We keep getting asked for adjustable rearsets for the one sports bike we know best: both foot controls, gear side and brake side, to replace the stock footrests. Track riders want the pegs further back or higher, and dealers want each pair on its own counter stand. Plan on 600 pairs a year at no more than €160 to make, stand included. We're an ordinary motorcycle parts firm: sheet metal, welding, milling, turning and grinding close by, plus suppliers for castings, forgings, mouldings, springs, heat treatment, coatings and standard parts.

Each side bolts to two M8 frame points, the upper one 53 mm above and 17.5 mm behind the lower. I want at least six peg places, covering 20 mm fore and aft and 20 mm in height, in steps of 15 mm or less. Pedal height should adjust separately by 15 mm. A peg must take 1.5 kN at the middle of its grip without lasting bend, and a heel leaning in at 100 N mustn't bend anything. Keep the pair under 1.6 kg without the stand. It lives in rain, road salt and boot scuffs, in our house gold, which mustn't chip.

The gearbox arm moves 6 mm each way and takes an M6 stud. That should feel like 15 to 25 mm at the toe in every peg place, with toe loads up to 150 N. The brake master cylinder has M6 lugs 45 mm apart and 10 mm thick, a 25 mm barrel with its axis 18 mm behind the lugs, an M8 pushrod and 13 mm of stroke. A 400 N toe must give it at least 1.2 kN, with no more than 55 mm of toe travel, and the pedal has to come back by itself. On display, the lot should fit 350 long by 300 wide by 300 high and stay up on a 10 degree slope.

# The design

**What the foot does to the frame**

The hard case is a rider's weight on the peg: 1.5 kN at mid-grip. The toe loads are smaller, but they act on long levers. Everything else is about moving the peg without upsetting the pedals.

If only the peg moved, a 24 mm shift would change the reach from peg to toe by 24 mm. So I put peg, pedal pivot and heel guard on one carrier, and move the carrier over a plate that stays on the frame. Only the gear rod is then reset, because the brake cylinder rides on the carrier too.

Slots in the plate would give stepless adjustment, but they hold by friction alone. The carrier's two M8 screws are 28.6 mm apart and the peg sits 41 mm behind their middle. The turning moment is 1500 N × 41 mm = 61.5 Nm, or 2.15 kN across each screw, and about 2.6 kN on the worse one with its share of the weight. At 20 Nm a stainless M8 clamps with roughly 12.5 kN, which at a friction coefficient of 0.2 holds 2.5 kN. So the carrier screws are of class 10.9 steel, zinc-flake coated, at 30 Nm. They clamp with about 18.8 kN and hold 3.75 kN, 1.4 times the worst load. Oil could halve that, and a slot would then creep. In a tapped hole the screw catches the carrier after a quarter of a millimetre. I choose a grid of 16 tapped holes, 12 mm apart fore and aft and 13 mm in height. It gives eight places over 24 and 26 mm.

The plate is 10 mm thick, relieved to 6 mm along its front edge. The carrier is 12 mm thick, with 6 mm under the sunk screw heads, so an M8×16 uses the plate's full 10 mm of thread.

**Metal and process**

The same shapes in steel would weigh 2.9 times as much as in aluminium, which rules steel out at 1.6 kg. I take aluminium, anodised gold, because the colour is then part of the surface and cannot chip off as paint does. The plates, carriers and footpegs carry the rider and are of 7075-T6. The other gold parts are of 6061-T6.

There are eight flat shapes: two plates, two carriers, two guards and two levers. Forging them needs eight dies. At an assumed €4,000 each, that is €32,000 over 600 pairs, or €53 a pair in the first year, a third of the cost aim. So they are milled from flat bar, turned over once and chamfered. This asks for inside radii a cutter can reach and holes square to the faces. The one exception is the stop screw's hole, for which the brake carrier is also set on edge. Bearing seats are bored in one set-up and masked in the anodising bath. For cost, both sides share one footpeg, one pivot sleeve and one washer, and the bushes, rod ends and screws are bought.

**The peg joint**

The peg is turned from bar, 25 mm across and 84 mm long before its cap. A 16 mm spigot sits in the carrier's bore and takes the shear. One M10 countersunk screw from behind pulls the root face down, its head below the carrier's inner face so that the carrier still lies flat on the plate.

The load gives 1500 × 48 = 72 Nm at the root. The seating ring is 21.6 mm outside and 16.8 mm inside. A screw at 45 Nm, with an estimated 17.5 kN of preload, would keep it shut only to about 76 Nm. So this screw is of class 10.9 too, at 50 Nm. That gives about 19.4 kN, and the ring stays shut to 84 Nm. I go no higher, because the screw's 6 mm key has little more to give. The slimmest section outside the carrier, a groove 19 mm across, sees about 93 MPa. An acetal cap closes the bored-out end.

**Gear side**

The toe peg is 119 mm from the pivot and the rod 41 mm, a ratio of 2.9. Six millimetres at the gearbox is then 17 mm at the toe with the rod square to its arm. A second hole, at 33 mm, gives a longer throw of about 22 mm. The third, at 25 mm, must stay unused: it would give 29 mm, and the rod end can meet the carrier before the gear is in. The arm is 8 mm thick and 10 mm deep at its slimmest, where 150 N gives about 95 MPa.

The rod is a turnbuckle with left-hand and right-hand M6 threads, so pedal height is set without undoing a joint.

The rod's position needs care. Outboard of the lever it is easy to reach, but the toe peg can come down on it. Dodging that takes the rod 31 degrees off square, which raises toe travel to as much as 22 mm at the middle pedal height, and with the carrier lowered the toe peg can still land on it. So the rod end sits on the lever's inner face, on a 3 mm spacer. There the rod clears the lever by 1.7 mm and the frame bolt's head by nearly 4 mm. The holes are tapped right through, so the rod end can still be moved outboard.

**Brake side**

The cylinder needs a ratio of at least 1.2 kN / 400 N = 3. The 55 mm travel limit caps it at 55 / 13 = 4.2. A 36 mm tail against a 125.5 mm arm gives 3.5: about 1.4 kN at the pushrod and 48 mm at the toe.

The cylinder hangs inboard on a tall arm of the carrier, 5 mm thick with a 10 mm rib, and its two screws also hold the heel guard. Its pushrod runs 10 mm inboard of the carrier, so the joint stands 23 mm off the lever. That puts 32 Nm on the lever's face, too much to leave to a bare screw. A stainless spacer with a 14 mm spigot in the lever carries it.

The lever must swing past the footpeg. Two hollows in its top edge leave 2 mm at the tightest point, at the end of the stroke from the lowest setting.

A torsion spring of 2.5 mm stainless wire returns the pedal until the spacer meets an M6 stop screw. The pedal's own weight therefore never rests on the piston. The spring's rate is about 17 Nmm a degree, so 55 degrees of wind at the highest setting gives 7 N at the toe, and 97 degrees at the end of the stroke from the lowest gives 13 N. The stop screw moves 12.5 mm and the toe peg 43 mm.

**Pivots**

Bare aluminium turning on a screw would wear and bind once clamped. Each hub holds a 15 mm composite bush on a hardened stainless sleeve. The pivot screw clamps sleeve and washer solid, leaving the lever 0.3 mm of end play.

**On the counter**

Side by side, the two halves with the gear rod need about 420 mm of length. Back to back they need about 300. An oval base carries a front post with a cross spacer, and each plate bolts to one end of the spacer by its lower ear. A second, thinner post stands free between the plates and carries nothing.

**Order of assembly**

1. Screw the base, posts and cross spacer together and bolt on the plates.
2. Fit pegs, caps and guards to the carriers, and the stop screw on the brake side. Screw the carriers to the plates.
3. Press in the bushes, add the toe pegs, and hang each lever on its sleeve.
4. From inboard, fit the pushrod spacer, spring, spring post and pushrod joint.
5. Build the gear rod, slide its end in behind the lever from the front, and screw it on from inboard. With the carrier in its highest row the plate hides that screw, so there the rod goes on before the lever is hung.

**Check against the brief**

- Frame points: met, two M8 ears at 53 and 17.5 mm.
- Peg places: met; eight, over 24 and 26 mm, in steps of 12 and 13 mm. The highest row is missing in the foremost place.
- Pedal height: met on the brake; the stop screw spans 43 mm, and the pushrod joint's 16 mm thread can follow about 28 mm of that with 8 mm left engaged. On the gear side it is met in the foremost places, at about 20 mm, with the 45 mm stud fitted here. The rod lengthens by only 13 mm with 9 mm of thread left, so places further back need a longer stud. Each pair must include three, 52, 59 and 66 mm long, which aren't in the model yet; until they are, those places miss the 15 mm. Moving the pedal 15 mm takes 15 × 41 / 119 = 5.2 mm of the rod's 13 mm and leaves 7.8 mm for the peg place, so steps of 7 mm leave no gap. The longest stud serves up to 21 + 7.8 = 28.8 mm, and the carrier moves at most 27.3 mm from its upper foremost place.
- 1.5 kN on the peg: to be tested. I estimate 200 to 260 MPa at the edges of the plate's tapped holes, and 6061 yields at 240 MPa. The plates, carriers and pegs are therefore of 7075-T6, which yields at about 460 MPa, 1.8 times the worst stress here, but costs more and resists salt less. The peg's seating ring reaches about 249 MPa at its lower edge, 134 from the screw and 115 from the rider. In the dry the carrier clamp holds 1.4 times the load on its worse screw. The seating ring opens at 1.17 times the rider's load, which is the slimmest margin here. A preload 15% short would use it up, so the screw's real preload at 50 Nm must be measured too.
- Heel load: met. At the left guard's top hole, the worst place, 100 N × 89 mm on a root 39 mm wide and 4 mm thick gives about 85 MPa, and 6061 yields at 240. The right guard's root is wider.
- Gear feel: met on the sums at 17 mm, with the rod end on the lever's inner face; to be tried in every peg place. With the toe peg in its inner hole, 100 mm out, it is missed at 6 × 100 / 41 = 14.6 mm, so there the rod must go in the 33 mm hole, for 18 mm. With the rod outboard it is missed when the carrier is lowered, because the toe peg can land on the rod. Outboard, use only the outer hole; inboard, never the 25 mm one.
- Gearbox arm: met, the rod ends in an M6 stud.
- Gear toe load of 150 N: about 95 MPa in the lever; the rod end's screw is to be tested.
- Brake: toe travel met at 48 mm, and force met at 1.4 kN with the toe pushing square to the lever. A push straight down gives only about 1.2 kN at the end of the stroke from the lowest setting, and the return spring takes about 0.05 kN of that, so that case is missed. With the toe peg in its inner hole it is missed too, at 400 × 110 / 36 = 1.22 kN before the spring and about 1.17 kN after it. A shorter tail, with a higher lowest setting if the footpeg is then in the way, must be worked out and then tested. The cylinder's lugs and M8 pushrod fit, and its barrel clears the arm by nearly 3 mm. The cylinder arm's strength is to be tested.
- Pedal return: met on the spring sums, 7 to 13 N.
- Mass: about 1.3 kg estimated, to be weighed.
- Weather and scuffs: anodised aluminium and stainless serve this; salt and wear are to be tested. The rod ends are only zinc-plated, and the bushes are tin-plated steel. The salt test must include the 7075 pieces, and their gold must be matched to the 6061 levers and guards, since the two alloys take dye differently. The carrier and peg screws are zinc-flake coated steel and belong in the salt test too, because each change of peg place wears the carrier screws' coating.
- Display size: met, about 300 × 261 × 245 mm.
- 10 degree slope: about 17 degrees, taking the weight 120 mm up and 10 mm off centre; to be tested.
- €160: not costed, so not shown; prices for 600 pairs, with stand and longer studs, are still needed. Milling without dies, shared pieces and bought parts serve it.

**Still to do**

Both items hold up the release, and so do the brake's missing force, the longer studs, the costing, and the brake and gear load tests named above.

1. Measure the peg screw's preload at 50 Nm, and load a peg with 1.5 kN.
2. Try the gear rod in every peg place, with its studs.

design.py (build123d, millimetres) builds the pieces and their assembly, and ends with product, the parts list, where each made piece names the folder of its shop programs. Its other words: bodies: what moves as one, the first standing still; joins: how the copies of a body hold; joints: a tree, each at 0 in the pose drawn; after: joints that move first; holds_by: the pair that keeps a setting, or hand, or load; stops: copies that meet at the end of a range; springs: their two ends; order: each copy with the way it comes from, and how far; show: about six seconds of the product at work; stands: false if it is held, hung or bolted down; mounted: what a wall, door or bench holds; part_of: the larger machine; carries: the load of its use; yearly: how many are made in a year; spec: the ratings, loads, sizes and flows of such a product. Part 1 of 2:

FILE: design.py
"""Adjustable motorcycle rearsets: shift side and brake side, back to back on their display stand."""
from math import asin, atan2, cos, degrees, hypot, radians, sin

from build123d import *


# Flat pieces are drawn with x aft, y up and z outboard; plates, carriers and guards from the lower frame bolt.
# An outline is a belt round circles (x, y, r), anticlockwise; a negative r is a hollow.
EDGE = 0.8  # chamfer round all flat pieces but the heel guards
CLEAR = {5: 5.5, 6: 6.6, 8: 8.5}  # clearance holes
PITCH = {5: 0.8, 6: 1, 8: 1.25, 10: 1.5}
SINK = 2.24  # a countersunk head, in screw diameters
CAP_SEAT_D, CAP_SEAT_DEPTH, SEAT_EDGE = 14, 6, 0.5

# Frame plate
PLATE_T, RELIEF_T, EAR_R, EAR_SEAT_DEPTH = 10, 6, 9.5, 5
GRID_RIM, TOP_RIM = 9, 8  # from the outer holes to the edge
EARS = [(0, 0), (17.5, 53)]  # for the motorcycle's M8 frame bolts; the short ones fitted here are the stand's
# Tapped M8, for eight places of the carrier, over 24 mm fore and aft and 26 mm in height
COLUMNS, ROWS = (36, 48, 60, 72), (6, 19, 32, 45, 58)  # the two rear columns and the lowest and highest rows
GRID = [(x, y) for x, rows in zip(COLUMNS, (ROWS[:4], ROWS[:4], ROWS, ROWS[2:])) for y in rows]
PLATE_BACK = [(COLUMNS[3], ROWS[0], GRID_RIM), (COLUMNS[3], ROWS[4], TOP_RIM), (COLUMNS[2], ROWS[4], TOP_RIM),
              (46.5, 59.5, -5), (35.5, 64, -10), (*EARS[1], EAR_R)]
PLATE_OUTLINE = [(*EARS[0], EAR_R), *PLATE_BACK, (10.5, 36, -8.5), (6, 15, -5.5)]
PLATE_FACE = [(*EARS[0], EAR_R), *PLATE_BACK, (17, 35, -8), (17, 16.5, -8)]  # leaves a relief along the front edge
ACCESSORY = (COLUMNS[0], ROWS[3])

# Carriers
CARRIER_T, LUG_T, ARM_T, RIB_T, BOSS_R = 12, 8, 5, 10, 7
CLAMP = [(COLUMNS[0], ROWS[1]), (COLUMNS[1], ROWS[3])]
PEG = (83, 43.5)
SHIFT_PIVOT = (59, 20)
BRAKE_PIVOT = (97, 20)
GUARD_SCREWS = [(51.5, 60), (78, 69.5)]
# The master cylinder: M6 lugs 45 apart and 10 thick; a barrel of 25, its axis 18 behind the lugs and 10 off the carrier
CYLINDER_SCREWS = [(35.5, 130), (63, 94.5)]
SPARE_HOLE, SPARE_D = (51.5, 89), 6
ARM_SLOT = [(42.5, 116.5, 2), (45.5, 109, 2)]
PEG_BOSS, UPPER_LUG = (*PEG, 13.5), (*CLAMP[1], 9)
CARRIER_FRONT = [UPPER_LUG, (31.5, 35.5, -7), (*CLAMP[0], 9.5)]
SHIFT_FOOT = [*CARRIER_FRONT, (*SHIFT_PIVOT, 11), PEG_BOSS]
GUARD_LUGS = [(*GUARD_SCREWS[1], 6), (64, 69.5, -6), (*GUARD_SCREWS[0], 6)]
ARM_BACK = [(81, 82, -14), (*CYLINDER_SCREWS[1], BOSS_R), (*CYLINDER_SCREWS[0], BOSS_R)]
ARM_FRONT = [(22, 115, -11), (38, 63, -11)]
RIB_FRONT = [(30, 117, -6), (46, 65, -5)]  # on the outer face, takes the cylinder's thrust
ARM_NECK = [ARM_BACK[0], (62.5, 81, 4), (53, 80, 4), (49, 64, -5)]  # as thick as the foot, up to the heel guard

# Heel guards
GUARD_T, GUARD_EDGE, TIP_HOLE_D = 4, 1, 5
LEFT_TIP = (71, 167.5)
RIGHT_TIP = (107, 185)
LEFT_GUARD = [(*GUARD_SCREWS[0], 5.5), (66.5, 62, -5.5), (*GUARD_SCREWS[1], 5.5), (93, 77.5, -10), (91, 130, 13),
              (*LEFT_TIP, 6.5), (55.5, 78, 10)]
LEFT_WINDOWS = [[(62, 104.5, 2), (79, 147.5, 3), (71, 158, 2.5)], [(67.5, 87.5, 3), (91.5, 126, 6.5), (87, 137.5, 2.5)]]
RIGHT_GUARD = [(*CYLINDER_SCREWS[1], 7.5), (78, 94, -6), (105, 133, 8), (*RIGHT_TIP, 6), (48, 143.5, -8), (*CYLINDER_SCREWS[0], 7.5)]
RIGHT_WINDOWS = [[(66.5, 137.5, 2.5), (104, 163, 2.5), (104, 174.5, 2.5)], [(68.5, 120, 2.5), (104, 133.5, 2.5), (104, 147.5, 2.5)]]

# Levers, drawn from their pivots, the shift lever with the long arm's top edge level
LEVER_T, HUB_T, HUB_R, TIP_R = 8, 15, 12.5, 8
BUSH_BORE, BUSH_D = 15, 17  # a wrapped composite bush 15 x 17 x 15 fills each hub, housing H7
HUB = (0, 0, HUB_R)
SHIFT_TOES = [(-118.5, -13), (-100, -8)]
CRANK_ANGLE, CRANK_RADII = 19.5, (25, 33, 41)  # the hole at 25 stays unused: there an inboard rod end can meet the carrier
CRANK_HOLES = [(-r * sin(radians(CRANK_ANGLE)), -r * cos(radians(CRANK_ANGLE))) for r in CRANK_RADII]
SHIFT_LEVER = [HUB, (-33, 14.5, -20), (-85, 6.5, -12), (*SHIFT_TOES[1], TIP_R), (*SHIFT_TOES[0], TIP_R), (-85, -76, -60),
               (-23, -22.5, -7), (*CRANK_HOLES[-1], 7), (10.5, -21, -10)]
BRAKE_TOES = [(-125.5, 3), (-110, 5.5)]
TAIL_L, TAIL_ANGLE, TAIL_R = 36, 22, 11.5  # drives the pushrod
TAIL = (TAIL_L * cos(radians(TAIL_ANGLE)), TAIL_L * sin(radians(TAIL_ANGLE)))
TAIL_HOLLOW, ARM_HOLLOW = (6.5, 29, -15), (-19, 27, -20)  # clear the footpeg at both ends of the swing
BRAKE_HUB = [HUB, (*TAIL, TAIL_R), TAIL_HOLLOW]
BRAKE_LEVER = [*BRAKE_HUB, HUB, ARM_HOLLOW, (*BRAKE_TOES[1], TIP_R), (*BRAKE_TOES[0], TIP_R), (-105, -42.5, -40)]
SHIFT_STROKE, SHIFT_SETTING = 12, 5  # each way: 25 mm at the toe for a gear, 10 mm more for the pedal's height
SHIFT_MIDDLE = SHIFT_STROKE + SHIFT_SETTING
SHIFT_FREE = [-59.8, 12.6]  # off the motorcycle it swings until its rod end meets the carrier, or its rod the stand's base
BRAKE_SWING = 22  # 13 mm at the pushrod, the master cylinder's whole stroke
BRAKE_SETTING = 20  # the stop screw sets the toe peg from 64 mm, as it stands, to 20 mm below the footpeg

# Footpeg, from its root
PEG_L, PEG_D, ROOT_D, ROOT_EDGE = 84, 25, 22, 0.2
PEG_BORE, PEG_BORE_DEPTH = 16, 40
PEG_SEAT_D, PEG_SEAT_EDGE, PEG_SPIGOT_L, PEG_PLAY = 16, 0.4, 7, 0.04  # a spigot in the carrier's bore (H7)
PEG_SCREW, PEG_THREAD, PEG_MOUTH_D, PEG_HEAD_SUNK = 10, 29, 14, 0.2  # M10 at 50 N m; its head lies under the plate
PEG_SINK_D = PEG_SCREW * SINK + 2 * PEG_HEAD_SUNK
NECK_AT, NECK_W, NECK_DEPTH = 9.5, 4, 1.5
FLATS_AF, FLATS_FROM, FLATS_TO = 19, 14, 22
GRIP_FROM, GRIP_TO, COVE_TO, COVE_R = 25, 71, 81, 9
GROOVE_PITCH, GROOVE_W, GROOVE_DEPTH = 9, 1, 0.5
PEG_GROOVES = [GRIP_TO - k * GROOVE_PITCH for k in range(1, 5)]
CAP_D, CAP_RIM, CAP_DOME = 24, 1.5, 3
CAP_SPIGOT, CAP_BORE, CAP_TIGHT, BARB_AT, BARB_H, BARB_LAND = 10, 13, 0.1, 7, 0.3, 0.5  # a barb on the hollow spigot
CATCH_AT, CATCH_W, CATCH_D = BARB_AT - 0.3, 3, PEG_BORE + 1  # its groove in the bore

# Toe peg
TOE_L, TOE_D, TOE_BORE, TOE_BORE_DEPTH = 36, 16, 10, 18
SHIFT_TOE_GROOVES = ([TOE_L * k / 3 for k in (1, 2)], 5, 1)  # places, cutter width, depth
BRAKE_TOE_GROOVES = ([TOE_L * k / 4 for k in (1, 2, 3)], 2, 0.6)

# Shift rod, from its rear end
ROD_L, ROD_D, ROD_AF, HEX_L, ROD_TAPER, ROD_THREAD = 156, 8, 10, 19, 4, 20
ROD_CORNERS, ROD_NOSE, ROD_GROOVE_D, ROD_GROOVE_W = 12, 1.2, 9.8, 1.5
ROD_GROOVES = (5, 8.5, 12, ROD_L - 9, ROD_L - 5.5)
STUD_L, STUD_IN, NUT_ROOM = 45, 17, 3  # two turns to shorten the rod by 4 mm, and one to slacken its nut
ROD_SPACER = (12, 6.2, 3, 1.5)  # outside, bore, length, chamfer

# Pushrod spacer: brings the joint in line with the master cylinder
SPACER_D, SPACER_L, SPACER_BORE, SPACER_NECK_D, SPACER_NECK_L, SPACER_EDGE = 20, 17, 8.1, 12, 5, 0.5
SPACER_SEAT_D, SPACER_SEAT_DEPTH, SPACER_SPIGOT_L, SPACER_PLAY = 14, 11, 10.5, 0.03  # a spigot in the lever's bore (H7)

# Brake stop: an M6 screw under the pushrod spacer, in a lug of the carrier; from the pivot, x along the tail at mid setting
STOP_X, STOP_TOP, STOP_LUG_T, STOP_LUG_R, STOP_L = TAIL_L, -17.5, 12, 3, 35
STOP_SEAT = STOP_TOP - STOP_LUG_T
STOP_LUG = [(27, STOP_SEAT + STOP_LUG_R, STOP_LUG_R), (41, STOP_SEAT + STOP_LUG_R, STOP_LUG_R), (41, STOP_TOP - STOP_LUG_R, STOP_LUG_R),
            (28, STOP_TOP + 8, -8)]
STOP_TRAVEL = 2 * TAIL_L * sin(radians(BRAKE_SETTING / 2))

# Pivot
WASHER_D, WASHER_T, WASHER_CUP, WASHER_CUP_D, PIVOT_BORE = 21, 3, 0.5, 15, 8.2
JOURNAL_D, COLLAR_T, RELIEF_W, END_PLAY = BUSH_BORE - 0.03, 1, 1, 0.3  # hardened sleeve, ground to f7
SLEEVE_L = COLLAR_T + HUB_T + END_PLAY

# Return spring: a torsion spring on a post, inboard of the brake pivot
SPRING_R, SPRING_WIRE, SPRING_PITCH, SPRING_COILS, SPRING_GAP = 10, 2.5, 2.6, 5.8, 0.5
SPRING_LEG, SPRING_FOOT, SPRING_BEND_R, TANG_IN, TANG_HOLE_D = 38, 20, 5, 8, 2.7
SPRING_PRELOAD = 75  # degrees from free, as it stands: 10 N at the toe, and 7 N at the highest setting
SPRING_POST_D, SPRING_POST_L, SPRING_POST_AF, SPRING_POST_HEAD, SPRING_POST_CORNERS = 16, 19, 22, 4, 26

# Display stand
BASE_L, BASE_W, BASE_T, BASE_END_R = 195, 100, 5, 29
POST_PITCH, FRONT_POST_D, REAR_POST_D, POST_THREAD = 66, 15, 10, 14
CROSS_D, CROSS_L, CROSS_THREAD, CROSS_SPOT, SCREW_SPOT_D, POST_SPOT_D = 16, 40, 14, 1.5, 10, 16
FRONT_Z = 54
FRONT_POST_L = FRONT_Z - BASE_T - CROSS_D / 2 + CROSS_SPOT
REAR_POST_L = 68  # its top ends free between the plates

# Male rod end of the shift rod
ROD_END_D = 6  # bore in the ball (H7)
ROD_END_TH = 6  # thread
ROD_END_PITCH = 1  # thread pitch
ROD_END_B = 9  # ball width
ROD_END_C = 6.75  # eye width
ROD_END_HEAD = 20  # eye diameter
ROD_END_BALL = 12.7  # ball diameter
ROD_END_H = 36  # ball's centre to the end of the stud
ROD_END_TL = 22  # thread length

# Female rod end for the pushrod
JOINT_D = 8  # bore in the ball (H7)
JOINT_TH = 8  # thread
JOINT_B = 12  # ball width
JOINT_C = 9  # eye width
JOINT_HEAD = 22  # eye diameter
JOINT_BALL = 15.88  # ball diameter
JOINT_H = 36  # ball's centre to the end of the shank
JOINT_TL = 16  # thread length
JOINT_NECK = 12.5  # shank diameter
JOINT_AF = 14  # hexagon across flats
JOINT_HEX = 5  # hexagon length

NUT_H, THIN_NUT_H, BOLT_HEAD_H = {6: 5.2, 8: 6.8}, {6: 3.2, 8: 4}, {6: 4}
LOCK_RING_D, LOCK_RING_H = 12, 2.4  # the lock nut's nylon insert, in its collar

LEFT_TILT = 11  # the shift side is tipped up on the stand's bolt
SHIFT_POSE, BRAKE_POSE, PUSHROD_POSE, FLATS_POSE = 17, 20, 37, 90

UNDER, TOP = 0, -1
FLIP = Rot(180, 0, 0)
UP = (Align.CENTER, Align.CENTER, Align.MIN)
DOWN = (Align.CENTER, Align.CENTER, Align.MAX)


def turned(point, angle, origin=(0, 0)):
    return tuple(Vector(origin) + Vector(point).rotate(Axis.Z, angle))[:2]


def belt(circles):
    """The face inside a belt that runs round the circles."""
    if len(circles) == 1:
        return Face(Wire.make_circle(circles[0][2], Plane(circles[0][:2])))
    runs = []
    for (x, y, r), (u, v, s) in zip(circles, circles[1:] + circles[:1]):
        a = atan2(v - y, u - x) + asin((r - s) / hypot(u - x, v - y))
        out = Vector(sin(a), -cos(a))
        runs.append((Vector(x, y) + out * r, Vector(u, v) + out * s))
    with BuildLine() as line:
        for (start, end), (onward, _) in zip(runs, runs[1:] + runs[:1]):
            Line(start, end)
            TangentArc(end, onward, tangent=end - start)
    return Face(line.wire())


def slab(outline, thickness, chamfered=(UNDER, TOP), windows=(), edge=EDGE):
    with BuildPart() as part:
        with BuildSketch():
            add(belt(outline))
            for window in windows:
                add(belt(window), mode=Mode.SUBTRACT)
        extrude(amount=thickness)
        chamfer([e for side in chamfered for e in part.edges().group_by(Axis.Z)[side]], edge)
    return part.part


def at(points, z):
    return Locations([(*point, z) for point in points])


def core(d):
    return round(d - PITCH[d] + 0.01, 1)


def blind_thread(d, depth):
    """A tapped hole, drilled four pitches deeper than its thread."""
    with BuildPart() as hole:
        Cylinder(d / 2, depth, align=DOWN)
        Cylinder(core(d) / 2, depth + 4 * PITCH[d], align=DOWN)
    return hole.part


def make_left_plate():
    with BuildPart() as plate:
        add(slab(PLATE_OUTLINE, RELIEF_T, [UNDER]))
        add(slab(PLATE_FACE, PLATE_T))
        with at(EARS, PLATE_T):
            CounterBoreHole(CLEAR[8] / 2, CAP_SEAT_D / 2, EAR_SEAT_DEPTH)
            CounterSinkHole(CLEAR[8] / 2, CAP_SEAT_D / 2 + SEAT_EDGE, counter_sink_angle=90)
        with at(GRID, PLATE_T):
            Hole(8 / 2)
    return plate.part


def make_right_plate():
    return mirror(make_left_plate(), Plane.YZ)


def carrier(pivot, *layers):
    with BuildPart() as part:
        add(layers)
        with at(CLAMP, CARRIER_T):
            CounterBoreHole(CLEAR[8] / 2, CAP_SEAT_D / 2, CAP_SEAT_DEPTH)
            CounterSinkHole(CLEAR[8] / 2, CAP_SEAT_D / 2 + SEAT_EDGE, counter_sink_angle=90)
        with at([PEG], 0), Locations(FLIP):
            CounterSinkHole(PEG_SEAT_D / 2, PEG_SINK_D / 2, counter_sink_angle=90)
        with at([PEG], CARRIER_T):
            CounterSinkHole(PEG_SEAT_D / 2, PEG_SEAT_D / 2 + PEG_SEAT_EDGE, counter_sink_angle=90)
        with at([pivot], CARRIER_T):
            Hole(8 / 2)
    return part.part


STOP_ANGLE = BRAKE_POSE + TAIL_ANGLE - BRAKE_SETTING / 2
STOP_HOLE = Pos(*BRAKE_PIVOT, CARRIER_T / 2) * Rot(0, 0, STOP_ANGLE) * Pos(STOP_X, STOP_SEAT) * Rot(90, 0, 0)
LEG_ANGLE = BRAKE_POSE + TAIL_ANGLE + degrees(asin((SPRING_R + (SPACER_NECK_D + SPRING_WIRE) / 2) / TAIL_L))  # it lies on the spacer's neck
TANG = turned((-SPRING_FOOT, -SPRING_R), -360 * SPRING_COILS)
TANG_HOLE = turned(TANG, LEG_ANGLE, BRAKE_PIVOT)


def make_shift_carrier():
    with BuildPart() as part:
        add(carrier(SHIFT_PIVOT, slab([*SHIFT_FOOT, *GUARD_LUGS], LUG_T, [UNDER]), slab(SHIFT_FOOT, CARRIER_T)))
        with at(GUARD_SCREWS, LUG_T):
            Hole(5 / 2)
    return part.part


def make_brake_carrier(stop_hole=True):
    foot = [*CARRIER_FRONT, *[(*turned((x, y), STOP_ANGLE, BRAKE_PIVOT), r) for x, y, r in STOP_LUG], PEG_BOSS]
    arm, rib = ([*foot, *ARM_BACK, *front] for front in (ARM_FRONT, RIB_FRONT))
    with BuildPart() as part:
        add(carrier(BRAKE_PIVOT, slab(arm, ARM_T, [UNDER]), slab(rib, RIB_T, [UNDER]), slab([*foot, *ARM_NECK], CARRIER_T)))
        extrude(belt(ARM_SLOT), RIB_T, mode=Mode.SUBTRACT)
        for points, d in ((CYLINDER_SCREWS, CLEAR[6]), ([SPARE_HOLE], SPARE_D), ([TANG_HOLE], TANG_HOLE_D)):
            with at(points, CARRIER_T):
                Hole(d / 2)
        if stop_hole:
            with Locations(STOP_HOLE):
                Hole(6 / 2, STOP_LUG_T + 1)
    return mirror(part.part, Plane.YZ)


def guard(outline, windows, tip, screws, size):
    with BuildPart() as part:
        add(slab(outline, GUARD_T, [TOP], windows, GUARD_EDGE))
        with at(screws, GUARD_T):
            Hole(CLEAR[size] / 2)
        with at([tip], GUARD_T):
            CounterSinkHole(TIP_HOLE_D / 2, TIP_HOLE_D / 2 + EDGE, counter_sink_angle=90)
    return part.part


def make_left_guard():
    return guard(LEFT_GUARD, LEFT_WINDOWS, LEFT_TIP, GUARD_SCREWS, 5)


def make_right_guard():
    return mirror(guard(RIGHT_GUARD, RIGHT_WINDOWS, RIGHT_TIP, CYLINDER_SCREWS, 6), Plane.YZ)


def lever(outline, hub, toes):
    """The outer face lies at z = 0; the hub stands out inboard."""
    with BuildPart() as part:
        add(Pos(0, 0, -LEVER_T) * slab(outline, LEVER_T, [TOP]))
        add(Pos(0, 0, -HUB_T) * slab(hub, HUB_T))
        Hole(BUSH_D / 2)
        with at(toes, -LEVER_T), Locations(FLIP):
            CounterSinkHole(CLEAR[6] / 2, 6 * SINK / 2, counter_sink_angle=90)
    return part.part


def make_shift_lever():
    """The crank's holes are tapped through: the rod end fits on either face."""
    with BuildPart() as part:
        add(lever(SHIFT_LEVER, [HUB], SHIFT_TOES))
        with at(CRANK_HOLES, 0):
            Hole(6 / 2)
    return part.part


def make_brake_lever():
    with BuildPart() as part:
        add(lever(BRAKE_LEVER, BRAKE_HUB, BRAKE_TOES))
        with at([TAIL], -HUB_T), Locations(FLIP):
            CounterBoreHole(CLEAR[8] / 2, SPACER_SEAT_D / 2, SPACER_SEAT_DEPTH)
            CounterSinkHole(CLEAR[8] / 2, SPACER_SEAT_D / 2 + SEAT_EDGE, counter_sink_angle=90)
    return mirror(part.part, Plane.YZ)

def make_footpeg():
    """Diamond knurl on the grip and the rim, drawn smooth"""
    root, grip, spigot = ROOT_D / 2, PEG_D / 2, (PEG_SEAT_D - PEG_PLAY) / 2
    with BuildPart() as peg:
        with BuildSketch(Plane.XZ):
            with BuildLine():
                Polyline((grip, COVE_TO), (grip, PEG_L - 0.5), (grip - 0.5, PEG_L), (0, PEG_L), (0, -PEG_SPIGOT_L),
                         (spigot - 0.5, -PEG_SPIGOT_L), (spigot, 0.5 - PEG_SPIGOT_L), (spigot, 0), (root - ROOT_EDGE, 0), (root, ROOT_EDGE),
                         (root, GRIP_FROM - (grip - root)), (grip, GRIP_FROM), (grip, GRIP_TO))
                RadiusArc((grip, GRIP_TO), (grip, COVE_TO), COVE_R)
            make_face()
            with Locations((root + NECK_W / 2 - NECK_DEPTH, NECK_AT)):
                Circle(NECK_W / 2, mode=Mode.SUBTRACT)
            with Locations([(grip + GROOVE_W / 2 - GROOVE_DEPTH, z) for z in PEG_GROOVES]):
                Circle(GROOVE_W / 2, mode=Mode.SUBTRACT)
        revolve(axis=Axis.Z)
        with Locations([(side * (FLATS_AF + PEG_D) / 2, 0, FLATS_FROM) for side in (1, -1)]):
            Box(PEG_D, PEG_D, FLATS_TO - FLATS_FROM, align=UP, mode=Mode.SUBTRACT)
        with Locations(Pos(0, 0, -PEG_SPIGOT_L) * FLIP):
            add(blind_thread(PEG_SCREW, PEG_THREAD), mode=Mode.SUBTRACT)
            CounterSinkHole(PEG_SCREW / 2, PEG_MOUTH_D / 2, PEG_THREAD, 90)
        with Locations((0, 0, PEG_L)):
            Hole(PEG_BORE / 2, PEG_BORE_DEPTH)
        with Locations((0, 0, PEG_L - CATCH_AT)):
            Cylinder(CATCH_D / 2, CATCH_W, align=DOWN, mode=Mode.SUBTRACT)
    return peg.part


def make_peg_cap():
    rim, spigot, barb = CAP_D / 2, (PEG_BORE + CAP_TIGHT) / 2, PEG_BORE / 2 + BARB_H
    with BuildPart() as cap:
        with BuildSketch(Plane.XZ):
            with BuildLine():
                Polyline((0, CAP_RIM + CAP_DOME), (0, 0), (CAP_BORE / 2, 0), (CAP_BORE / 2, -CAP_SPIGOT), (spigot - 0.4, -CAP_SPIGOT),
                         (barb, -BARB_AT - BARB_LAND), (barb, -BARB_AT), (spigot, -BARB_AT), (spigot, 0), (rim, 0), (rim, CAP_RIM))
                TangentArc((0, CAP_RIM + CAP_DOME), (rim, CAP_RIM), tangent=(1, 0))
            make_face()
        revolve(axis=Axis.Z)
    return cap.part

def toe_peg(grooves, width, depth):
    with BuildPart() as toe:
        Cylinder(TOE_D / 2, TOE_L, align=UP)
        chamfer(toe.edges().filter_by(GeomType.CIRCLE), EDGE)
        with Locations([(0, 0, z) for z in grooves]):
            Torus((TOE_D + width) / 2 - depth, width / 2, mode=Mode.SUBTRACT)
        with Locations((0, 0, TOE_L)):
            CounterBoreHole(6 / 2, TOE_BORE / 2, TOE_BORE_DEPTH)
    return toe.part


def make_shift_toe_peg():
    return toe_peg(*SHIFT_TOE_GROOVES)


def make_brake_toe_peg():
    """Diamond knurl between the grooves, drawn smooth"""
    return toe_peg(*BRAKE_TOE_GROOVES)


def make_shift_rod():
    """A turnbuckle: left-hand M6 at z = 0, right-hand M6 at the front."""
    big, shaft = ROD_CORNERS / 2, ROD_D / 2
    with BuildPart() as rod:
        with BuildSketch(Plane.XZ):
            half = [(0, 0), (big - ROD_NOSE, 0), (big, ROD_NOSE), (big, HEX_L), (shaft, HEX_L + ROD_TAPER)]
            Polygon(*half, *[(r, ROD_L - z) for r, z in reversed(half)], align=None)
            with Locations([(big, z) for z in ROD_GROOVES]):
                Rectangle(2 * big - ROD_GROOVE_D, ROD_GROOVE_W, mode=Mode.SUBTRACT)
        revolve(axis=Axis.Z)
        with BuildSketch():
            RegularPolygon(ROD_AF / 2, 6, major_radius=False)
        extrude(amount=ROD_L, mode=Mode.INTERSECT)
        with Locations(FLIP, Pos(0, 0, ROD_L)):
            add(blind_thread(6, ROD_THREAD), mode=Mode.SUBTRACT)
    return rod.part


def sleeve(d, bore, length, edge):
    with BuildPart() as part:
        Cylinder(d / 2, length, align=UP)
        chamfer(part.edges().sort_by(Axis.Z)[-1], edge)
        Hole(bore / 2)
    return part.part


def make_pivot_sleeve():
    """Clamped by the pivot screw; the lever turns on it between its collar and the washer."""
    journal, bore = JOURNAL_D / 2, PIVOT_BORE / 2
    with BuildPart() as part:
        with BuildSketch(Plane.XZ):
            with BuildLine():
                Polyline((journal, COLLAR_T + RELIEF_W), (journal, SLEEVE_L - 0.3), (journal - 0.3, SLEEVE_L), (bore, SLEEVE_L), (bore, 0),
                         (WASHER_D / 2, 0), (WASHER_D / 2, COLLAR_T), (journal, COLLAR_T))
                TangentArc((journal, COLLAR_T), (journal, COLLAR_T + RELIEF_W), tangent=(-1, 0))
            make_face()
        revolve(axis=Axis.Z)
    return part.part


def make_rod_spacer():
    return sleeve(*ROD_SPACER)


def make_pushrod_spacer():
    """The spigot takes the joint's side load and bending; the stop screw meets the body, and the spring's leg lies on the neck."""
    body, neck, spigot, bore, e = SPACER_D / 2, SPACER_NECK_D / 2, (SPACER_SEAT_D - SPACER_PLAY) / 2, SPACER_BORE / 2, SPACER_EDGE
    step = SPACER_L - SPACER_NECK_L
    with BuildPart() as part:
        with BuildSketch(Plane.XZ):
            Polygon((bore, -SPACER_SPIGOT_L), (spigot - e, -SPACER_SPIGOT_L), (spigot, e - SPACER_SPIGOT_L), (spigot, 0), (body, 0),
                    (body, step - e), (body - e, step), (neck, step), (neck, SPACER_L - e), (neck - e, SPACER_L), (bore, SPACER_L), align=None)
        revolve(axis=Axis.Z)
    return part.part


def make_pivot_washer():
    """The screw's head lies in the cup."""
    with BuildPart() as washer:
        add(sleeve(WASHER_D, PIVOT_BORE, WASHER_T, 0.5))
        with Locations((0, 0, WASHER_T)):
            Hole(WASHER_CUP_D / 2, WASHER_CUP)
    return washer.part


def make_return_spring():
    """z points inboard. The leg presses the lever's tail down; the foot ends in a tang, which stands in a hole of the carrier."""
    coil = Rot(0, 0, -90) * Helix(SPRING_PITCH, SPRING_COILS * SPRING_PITCH, SPRING_R, lefthand=True)
    end = coil @ 1
    with BuildPart() as spring:
        with BuildLine() as path:
            Line((SPRING_LEG, -SPRING_R), coil @ 0)
            add(coil)
            FilletPolyline(end, (*TANG, end.Z), (*TANG, -SPRING_WIRE / 2 - SPRING_GAP - TANG_IN), radius=SPRING_BEND_R)
        with BuildSketch(Plane((SPRING_LEG, -SPRING_R), z_dir=(1, 0, 0))):
            Circle(SPRING_WIRE / 2)
        sweep(path=path.wire(), is_frenet=True)
    return spring.part


def make_spring_post():
    """Screwed on the end of the brake's pivot screw, which it locks; its head keeps the coil on."""
    with BuildPart() as post:
        with Locations((0, 0, SPRING_POST_L)):
            Cylinder(SPRING_POST_CORNERS / 2, SPRING_POST_HEAD, align=UP)
        chamfer(post.edges().sort_by(Axis.Z)[TOP], (SPRING_POST_CORNERS - SPRING_POST_AF) / 2)
        with BuildSketch(Plane.XY.offset(SPRING_POST_L)):
            RegularPolygon(SPRING_POST_AF / 2, 6, major_radius=False)
        extrude(amount=SPRING_POST_HEAD, mode=Mode.INTERSECT)
        Cylinder(SPRING_POST_D / 2, SPRING_POST_L, align=UP)
        chamfer(post.edges().sort_by(Axis.Z)[UNDER], 0.5)
        Hole(8 / 2)
    return post.part


def make_stand_base():
    """An oval of four arcs."""
    end_x, gap = BASE_L / 2 - BASE_END_R, BASE_W / 2 - BASE_END_R
    drop = (end_x**2 - gap**2) / (2 * gap)
    x, y, _ = Vector(end_x, 0) + Vector(end_x, drop).normalized() * BASE_END_R
    with BuildPart() as base:
        with BuildSketch():
            with BuildLine():
                for s in (1, -1):
                    ThreePointArc((s * x, -y), (s * BASE_L / 2, 0), (s * x, y))
                    ThreePointArc((-x, s * y), (0, s * BASE_W / 2), (x, s * y))
            make_face()
        extrude(amount=BASE_T)
        chamfer(base.edges().group_by(Axis.Z)[TOP], EDGE)
        with GridLocations(POST_PITCH, 0, 2, 1), Locations(FLIP):
            CounterSinkHole(CLEAR[5] / 2, 5 * SINK / 2, counter_sink_angle=90)
    return base.part


def post(d, length, ends):
    with BuildPart() as part:
        Cylinder(d / 2, length, align=UP)
        with Locations(ends):
            add(blind_thread(5, POST_THREAD), mode=Mode.SUBTRACT)
    return part.part


def make_front_post():
    return post(FRONT_POST_D, FRONT_POST_L, [FLIP, Pos(0, 0, FRONT_POST_L)])


def make_rear_post():
    return post(REAR_POST_D, REAR_POST_L, [FLIP])


def make_cross_spacer():
    """Lies along x; tapped M8 at both ends, with flats for the post and its screw."""
    with BuildPart() as bar:
        Cylinder(CROSS_D / 2, CROSS_L, rotation=(0, 90, 0))
        with Locations([Rot(0, a, 0) * Pos(0, 0, CROSS_L / 2) for a in (90, -90)]):
            Hole(core(8) / 2)
            Hole(8 / 2, CROSS_THREAD)
        for side, d in ((0, SCREW_SPOT_D), (180, POST_SPOT_D)):
            with Locations(Rot(side, 0, 0) * Pos(0, 0, CROSS_D / 2)):
                CounterBoreHole(CLEAR[5] / 2, d / 2, CROSS_SPOT)
    return bar.part


def screw(head, d, length):
    """ISO 4762 cap, ISO 7380 button or ISO 10642 countersunk head."""
    key = {5: 3, 6: 4, 8: 6 if head == "cap" else 5, 10: 6}[d]
    r, top = {"cap": (13 / 2, d), "button": ({5: 9.5, 6: 10.5, 8: 14, 10: 17.5}[d] / 2, 0.55 * d), "sunk": (d * SINK / 2, 0)}[head]
    with BuildPart() as part:
        with BuildSketch(Plane.XZ):
            with BuildLine():
                Polyline((0, top), (0, -length), (d / 2, -length), (d / 2, d / 2 - r if head == "sunk" else 0), (r, 0))
                if head == "cap":
                    Polyline((r, 0), (r, top - 0.8), (r - 0.8, top), (0, top))
                elif head == "button":
                    Line((r, 0), (r, 0.08 * d))
                    RadiusArc((r, 0.08 * d), (0.6 * key, top), -d)
                    Line((0.6 * key, top), (0, top))
                else:
                    Line((r, 0), (0, 0))
            make_face()
        revolve(axis=Axis.Z)
        with BuildSketch(Plane.XY.offset(top)):
            RegularPolygon(key / 2, 6, major_radius=False)
        extrude(amount=-0.55 * key, mode=Mode.SUBTRACT)
    return part.part


def nut(d, heights=NUT_H):
    flats = {6: 10, 8: 13}[d]
    with BuildPart() as part:
        Cylinder(0.58 * flats, heights[d], align=UP)
        chamfer(part.edges().filter_by(GeomType.CIRCLE), 0.07 * flats)
        with BuildSketch():
            RegularPolygon(flats / 2, 6, major_radius=False)
        extrude(amount=heights[d], mode=Mode.INTERSECT)
        Hole(d / 2)
    return part.part


def make_lock_nut():
    with BuildPart() as part:
        add([nut(8), Pos(0, 0, NUT_H[8]) * tube(LOCK_RING_D, 8, LOCK_RING_H)])
    return part.part


def make_stop_screw():
    """ISO 4017, threaded up to its head."""
    with BuildPart() as bolt:
        add(nut(6, BOLT_HEAD_H))
        with Locations((0, 0, -STOP_L)):
            Cylinder(6 / 2, STOP_L + BOLT_HEAD_H[6], align=UP)
    return bolt.part


def make_stud():
    with BuildPart() as stud:
        Cylinder(6 / 2, STUD_L, align=DOWN)
        chamfer(stud.edges().filter_by(GeomType.CIRCLE), 0.6)
    return stud.part


def tube(d, bore, length):
    with BuildPart() as part:
        Cylinder(d / 2, length, align=UP)
        Hole(bore / 2)
    return part.part


def make_rod_end_body():
    with BuildPart() as body:
        with Locations(Location((0, 0, 0), (90, 0, 0))):
            Cylinder(ROD_END_HEAD / 2, ROD_END_C)
        fillet(body.edges().filter_by(GeomType.CIRCLE), ROD_END_C * 0.15)
        with BuildSketch(Plane.XZ):  # half of the neck and stud, turned about z
            with BuildLine():
                Polyline((0, -ROD_END_BALL / 4 - ROD_END_HEAD / 4), (ROD_END_TH * 0.58, -ROD_END_BALL / 4 - ROD_END_HEAD / 4), (ROD_END_TH * 0.56, -ROD_END_HEAD / 2 - ROD_END_PITCH), (ROD_END_TH / 2, ROD_END_TL - ROD_END_H), (ROD_END_TH / 2, ROD_END_PITCH - ROD_END_H), (ROD_END_TH / 2 - ROD_END_PITCH * 0.7, -ROD_END_H), (0, -ROD_END_H), close=True)
            make_face()
        revolve(axis=Axis.Z)
        with Locations(Location((0, ROD_END_C / 2, 0), (90, 0, 0)), Location((0, -ROD_END_C / 2, 0), (90, 0, 0))):
            Cylinder(ROD_END_BALL * 0.35 + ROD_END_HEAD * 0.15, ROD_END_C * 0.1, mode=Mode.SUBTRACT)  # the race lies a little below the eye's faces
        Sphere(ROD_END_BALL / 2 + 0.03, mode=Mode.SUBTRACT)
    return body.part


def ball(d, width, bore):
    with BuildPart() as part:
        Sphere(d / 2)
        Box(d, width, d, mode=Mode.INTERSECT)
        Cylinder(bore / 2, width, rotation=(90, 0, 0), mode=Mode.SUBTRACT)
    return part.part


def make_joint_body():
    with BuildPart() as body:
        with Locations(Location((0, 0, 0), (90, 0, 0))):
            Cylinder(JOINT_HEAD / 2, JOINT_C)
        fillet(body.edges().filter_by(GeomType.CIRCLE), JOINT_C * 0.15)
        with Locations((0, 0, -JOINT_H)):
            Cylinder(JOINT_NECK / 2, JOINT_H - JOINT_BALL / 4 - JOINT_HEAD / 4, align=(Align.CENTER, Align.CENTER, Align.MIN))
        with BuildSketch(Plane.XY.offset(-JOINT_H)):
            RegularPolygon(JOINT_AF / 2, 6, major_radius=False)
        extrude(amount=JOINT_HEX)
        with Locations((0, 0, -JOINT_H)):
            Cylinder(JOINT_TH / 2, JOINT_TL, align=(Align.CENTER, Align.CENTER, Align.MIN), mode=Mode.SUBTRACT)  # tapped
        with Locations(Location((0, JOINT_C / 2, 0), (90, 0, 0)), Location((0, -JOINT_C / 2, 0), (90, 0, 0))):
            Cylinder(JOINT_BALL * 0.35 + JOINT_HEAD * 0.15, JOINT_C * 0.1, mode=Mode.SUBTRACT)  # the race lies a little below the eye's faces
        Sphere(JOINT_BALL / 2 + 0.03, mode=Mode.SUBTRACT)
    return body.part


# Levels outboard of the middle plane
PLATE_Z = CROSS_L / 2
CARRIER_Z = PLATE_Z + PLATE_T
FACE_Z = CARRIER_Z + CARRIER_T
WASHER_Z = FACE_Z + SLEEVE_L
LEVER_Z = WASHER_Z - END_PLAY / 2
PIVOT_HEAD_Z = WASHER_Z + WASHER_T - WASHER_CUP


def left(point, z):
    return Pos(0, 0, FRONT_Z) * Rot(90, 0, LEFT_TILT) * Pos(*point, z)


def right(point, z):
    return Pos(0, 0, FRONT_Z) * Rot(90, 180, 0) * Pos(-point[0], point[1], z)


def shift(point, z):
    return left(SHIFT_PIVOT, LEVER_Z) * Rot(0, 0, SHIFT_POSE - LEFT_TILT) * Pos(*point, z)


def brake(point, z):
    return right(BRAKE_PIVOT, LEVER_Z) * Rot(0, 0, -BRAKE_POSE) * Pos(-point[0], point[1], z)


O = (0, 0)
SIDES, LEVERS = (left, right), (shift, brake)
PIVOTS = [(left, SHIFT_PIVOT), (right, BRAKE_PIVOT)]
ROD_BALL = shift(CRANK_HOLES[-1], -LEVER_T - ROD_SPACER[2] - ROD_END_B / 2)  # inboard, out of the toe peg's way
ROD_START = ROD_END_H - ROD_END_TL + NUT_ROOM + THIN_NUT_H[6]
ROD_REACH = ROD_START + ROD_L - STUD_IN + STUD_L
ROD_POSE = degrees(asin((ROD_BALL.position.Z - 6 / 2) / ROD_REACH))  # the stud lies on the table
ROD_EYE = ROD_BALL * Rot(0, 0, ROD_POSE - SHIFT_POSE - 90) * Rot(-90, 0, 0)
ROD = ROD_EYE * FLIP * Pos(0, 0, ROD_START)
PUSH_BALL = brake(TAIL, -HUB_T - SPACER_L - JOINT_B / 2)
PUSH_EYE = PUSH_BALL * Rot(0, 0, BRAKE_POSE - PUSHROD_POSE) * Rot(90, 0, 0)
STOP_NUT = right(tuple(STOP_HOLE.position), CARRIER_Z + CARRIER_T / 2) * Rot(0, 0, -STOP_ANGLE) * Rot(90, 0, 0)
STOP = STOP_NUT * Pos(0, 0, STOP_SEAT + STOP_L + (SPACER_D - STOP_TRAVEL) / 2)  # screwed in to the pedal's lowest setting
SPRING = right(BRAKE_PIVOT, CARRIER_Z - SPRING_GAP - SPRING_WIRE / 2) * Rot(0, 180, LEG_ANGLE)
POSTS = (0, POST_PITCH)

if __name__ == "__main__":
    footpeg, cap = make_footpeg(), make_peg_cap()
    assembly = Compound(children=[
        Pos(POST_PITCH / 2, 0, 0) * make_stand_base(),  # Stand base-1
        Pos(0, 0, BASE_T) * make_front_post(),  # Front post-1
        Pos(POST_PITCH, 0, BASE_T) * make_rear_post(),  # Rear post-1
        Pos(0, 0, FRONT_Z) * Rot(0, 0, 90) * make_cross_spacer(),  # Cross spacer-1
        *[Pos(x, 0, 0) * FLIP * screw("sunk", 5, 16) for x in POSTS],  # Base screw
        Pos(0, 0, FRONT_Z + CROSS_D / 2 - CROSS_SPOT) * screw("button", 5, 25),  # Post screw-1
        left(O, PLATE_Z) * make_left_plate(),  # Left frame plate-1
        right(O, PLATE_Z) * make_right_plate(),  # Right frame plate-1
        *[side(O, CARRIER_Z - EAR_SEAT_DEPTH) * screw("cap", 8, 16) for side in SIDES],  # Frame bolt
        left(ACCESSORY, PLATE_Z) * FLIP * screw("button", 8, 10),  # Accessory screw-1
        right(ACCESSORY, PLATE_Z - THIN_NUT_H[8]) * FLIP * screw("button", 8, 12),  # Switch screw-1
        right(ACCESSORY, PLATE_Z) * FLIP * nut(8, THIN_NUT_H),  # Switch nut-1
        left(O, CARRIER_Z) * make_shift_carrier(),  # Shift carrier-1
        right(O, CARRIER_Z) * make_brake_carrier(),  # Brake carrier-1
        *[side(p, FACE_Z - CAP_SEAT_DEPTH) * screw("cap", 8, 16) for side in SIDES for p in CLAMP],  # Carrier screw
        *[side(PEG, FACE_Z) * Rot(0, 0, FLATS_POSE) * footpeg for side in SIDES],  # Footpeg
        *[side(PEG, FACE_Z + PEG_L) * cap for side in SIDES],  # Peg cap
        *[side(PEG, CARRIER_Z + PEG_HEAD_SUNK) * FLIP * screw("sunk", PEG_SCREW, 30) for side in SIDES],  # Peg screw
        left(O, CARRIER_Z + LUG_T) * make_left_guard(),  # Left heel guard-1
        *[left(p, CARRIER_Z + LUG_T + GUARD_T) * screw("button", 5, 10) for p in GUARD_SCREWS],  # Guard screw
        right(O, CARRIER_Z + RIB_T) * make_right_guard(),  # Right heel guard-1
        *[right(p, CARRIER_Z + RIB_T + GUARD_T) * screw("button", 6, 30) for p in CYLINDER_SCREWS],  # Cylinder screw
        *[right(p, CARRIER_Z) * FLIP * nut(6) for p in CYLINDER_SCREWS],  # Cylinder nut
        shift(O, 0) * make_shift_lever(),  # Shift lever-1
        brake(O, 0) * make_brake_lever(),  # Brake lever-1
        *[place(O, -HUB_T) * tube(BUSH_D, BUSH_BORE, HUB_T) for place in LEVERS],  # Pivot bush
        *[side(p, FACE_Z) * make_pivot_sleeve() for side, p in PIVOTS],  # Pivot sleeve
        *[side(p, WASHER_Z) * make_pivot_washer() for side, p in PIVOTS],  # Pivot washer
        left(SHIFT_PIVOT, PIVOT_HEAD_Z) * screw("button", 8, 30),  # Pivot screw-1
        right(BRAKE_PIVOT, PIVOT_HEAD_Z) * screw("button", 8, 45),  # Brake pivot screw-1

        shift(SHIFT_TOES[0], 0) * make_shift_toe_peg(),  # Shift toe peg-1
        brake(BRAKE_TOES[0], 0) * make_brake_toe_peg(),  # Brake toe peg-1
        *[place * FLIP * screw("sunk", 6, 20) for place in (shift(SHIFT_TOES[0], -LEVER_T), brake(BRAKE_TOES[0], -LEVER_T))],  # Toe screw
        shift(CRANK_HOLES[-1], -LEVER_T) * FLIP * make_rod_spacer(),  # Rod spacer-1
        ROD_EYE * ball(ROD_END_BALL, ROD_END_B, ROD_END_D),  # Rod end ball-1
        ROD_BALL * FLIP * Pos(0, 0, ROD_END_B / 2) * screw("button", 6, 20),  # Rod end screw-1
        ROD_EYE * make_rod_end_body(),  # Rod end body-1
        ROD * FLIP * nut(6, THIN_NUT_H),  # Left-hand jam nut-1
        ROD * make_shift_rod(),  # Shift rod-1
        ROD * Pos(0, 0, ROD_L - STUD_IN + STUD_L) * make_stud(),  # Stud-1
        *[ROD * Pos(0, 0, ROD_L + k * NUT_H[6]) * Rot(0, 0, 30 * k) * nut(6) for k in (0, 1)],  # Jam nut
        STOP * make_stop_screw(),  # Stop screw-1
        STOP_NUT * nut(6),  # Stop nut-1
        brake(TAIL, -HUB_T) * FLIP * make_pushrod_spacer(),  # Pushrod spacer-1
        PUSH_EYE * ball(JOINT_BALL, JOINT_B, JOINT_D),  # Pushrod joint ball-1
        PUSH_EYE * make_joint_body(),  # Pushrod joint body-1
        PUSH_BALL * FLIP * Pos(0, 0, JOINT_B / 2) * screw("cap", 8, 55),  # Pushrod screw-1
        brake(TAIL, 0) * make_lock_nut(),  # Pushrod nut-1
        right(BRAKE_PIVOT, CARRIER_Z) * FLIP * make_spring_post(),  # Spring post-1
        SPRING * make_return_spring(),  # Return spring-1
    ])


def spot(place):
    return list(place.position)


def way(place):
    return list(place.z_axis.direction)


def thread(start, end, male=False, hand="right", d=6):
    return {"male": male, "d": d, "pitch": PITCH[d], "hand": hand, "from": [0, 0, start], "to": [0, 0, end]}


def made(names, material, finish, **more):
    return {name: {"folder": name.lower().replace(" ", "_"), "material": material, "finish": finish, **more} for name in names.split(", ")}


def put(names, direction, travel=40):
    return {"put": names.split(", "), "from": direction, "travel": travel}


ALLOY, STAINLESS, HARD_STAINLESS, SPRING_STEEL = "aluminium 6061-T6", "stainless steel 303", "stainless steel 420", "stainless spring steel 301"
STRONG_ALLOY = "aluminium 7075-T6"  # for the pieces that carry the rider
GOLD = "#e0b010 anodised aluminium"
OUT_L, OUT_R, ABOVE, BELOW, AHEAD = [0, -1, 0], [0, 1, 0], [0, 0, 1], [0, 0, -1], [-1, 0, 0]

FASTENERS = {
    "Base screw": "ISO10642 M5x16", "Post screw": "ISO7380 M5x25", "Frame bolt": "ISO4762 M8x16", "Accessory screw": "ISO7380 M8x10",
    "Switch screw": "ISO7380 M8x12", "Switch nut": "ISO4035 M8", "Carrier screw": "ISO4762 M8x16", "Peg screw": "ISO10642 M10x30",
    "Guard screw": "ISO7380 M5x10", "Cylinder screw": "ISO7380 M6x30", "Cylinder nut": "ISO4032 M6", "Pivot screw": "ISO7380 M8x30",
    "Toe screw": "ISO10642 M6x20", "Rod end screw": "ISO7380 M6x20", "Stud": f"ROD M6x{STUD_L}", "Jam nut": "ISO4032 M6",
    "Brake pivot screw": "ISO7380 M8x45", "Stop screw": f"ISO4017 M6x{STOP_L}", "Stop nut": "ISO4032 M6",
    "Pushrod screw": "ISO4762 M8x55", "Pushrod nut": "ISO7040 M8"}
MALE_END, FEMALE_END = "rod end M6, male, left-hand, bore 6, 6 kN", "female rod end M8, right-hand, bore 8, 10 kN"
STOP_TURNS = 360 * STOP_TRAVEL / PITCH[6]

product = {
    "name": "Adjustable motorcycle rearsets",
    "yearly": 600,
    "part_of": "motorcycle",
    "pieces": {
        **made("Left frame plate, Right frame plate, Shift carrier, Brake carrier, Footpeg", STRONG_ALLOY, GOLD),
        **made("Left heel guard, Right heel guard, Shift lever, Brake lever, Shift toe peg, Brake toe peg, Spring post", ALLOY, GOLD),
        **made("Shift rod", ALLOY, GOLD, threads=[thread(0, ROD_THREAD, hand="left"), thread(ROD_L, ROD_L - ROD_THREAD)]),
        **made("Peg cap", "acetal (POM)", "#38383c plastic"),
        **made("Pivot washer, Rod spacer, Pushrod spacer", STAINLESS, "stainless steel"),
        **made("Pivot sleeve", HARD_STAINLESS, "stainless steel"),
        **made("Return spring", SPRING_STEEL, "stainless steel"),
        **made("Stand base, Front post, Rear post, Cross spacer", ALLOY, "aluminium"),
        **{name: {"bought": size, "finish": "stainless steel"} for name, size in FASTENERS.items()},
        # Zinc-flake coated; the carrier screws at 30 N m, the peg screws at 50 N m
        **{name: {"bought": FASTENERS[name], "material": "steel 10.9", "finish": "zinc steel"} for name in ("Carrier screw", "Peg screw")},
        "Left-hand jam nut": {"bought": "thin hexagon nut M6, left-hand", "material": "stainless steel", "finish": "stainless steel", "grams": 1.5,
                              "threads": [thread(0, THIN_NUT_H[6], False, "left")]},
        "Pivot bush": {"bought": "wrapped composite bush 15 x 17 x 15", "material": "mild steel strip with sintered bronze and PTFE lining",
                       "finish": "tin-plated steel", "grams": 5.65},
        "Rod end body": {"bought": MALE_END, "material": "zinc steel", "finish": "zinc steel", "grams": 13.6,
                         "threads": [thread(-ROD_END_H, ROD_END_TL - ROD_END_H, True, "left")]},
        "Rod end ball": {"bought": MALE_END, "material": "bearing steel", "finish": "chrome", "grams": 5.4},
        "Pushrod joint body": {"bought": FEMALE_END, "material": "zinc steel", "finish": "zinc steel", "grams": 32.7,
                               "threads": [thread(-JOINT_H, JOINT_TL - JOINT_H, d=JOINT_TH)]},
        "Pushrod joint ball": {"bought": FEMALE_END, "material": "bearing steel", "finish": "chrome", "grams": 10.3}},
    "bodies": {
        "frame": ["Stand base-1"],
        "shift lever": ["Shift lever-1", "Pivot bush-1", "Shift toe peg-1", "Toe screw-1", "Rod spacer-1", "Rod end ball-1", "Rod end screw-1"],
        "shift rod": ["Shift rod-1", "Rod end body-1", "Left-hand jam nut-1", "Stud-1", "Jam nut-1", "Jam nut-2"],
        "brake lever": ["Brake lever-1", "Pivot bush-2", "Brake toe peg-1", "Toe screw-2", "Pushrod spacer-1",
                        "Pushrod joint ball-1", "Pushrod screw-1", "Pushrod nut-1"],
        "stop screw": ["Stop screw-1"], "stop nut": ["Stop nut-1"],
        "pushrod joint": ["Pushrod joint body-1"]},
    # Every screw is also set with medium threadlocker
    "joins": [["Pivot bush-1", "Shift lever-1", "press"], ["Pivot bush-2", "Brake lever-1", "press"],
              *[[f"Peg cap-{k}", f"Footpeg-{k}", how] for k in (1, 2) for how in ("press", "snap")]],
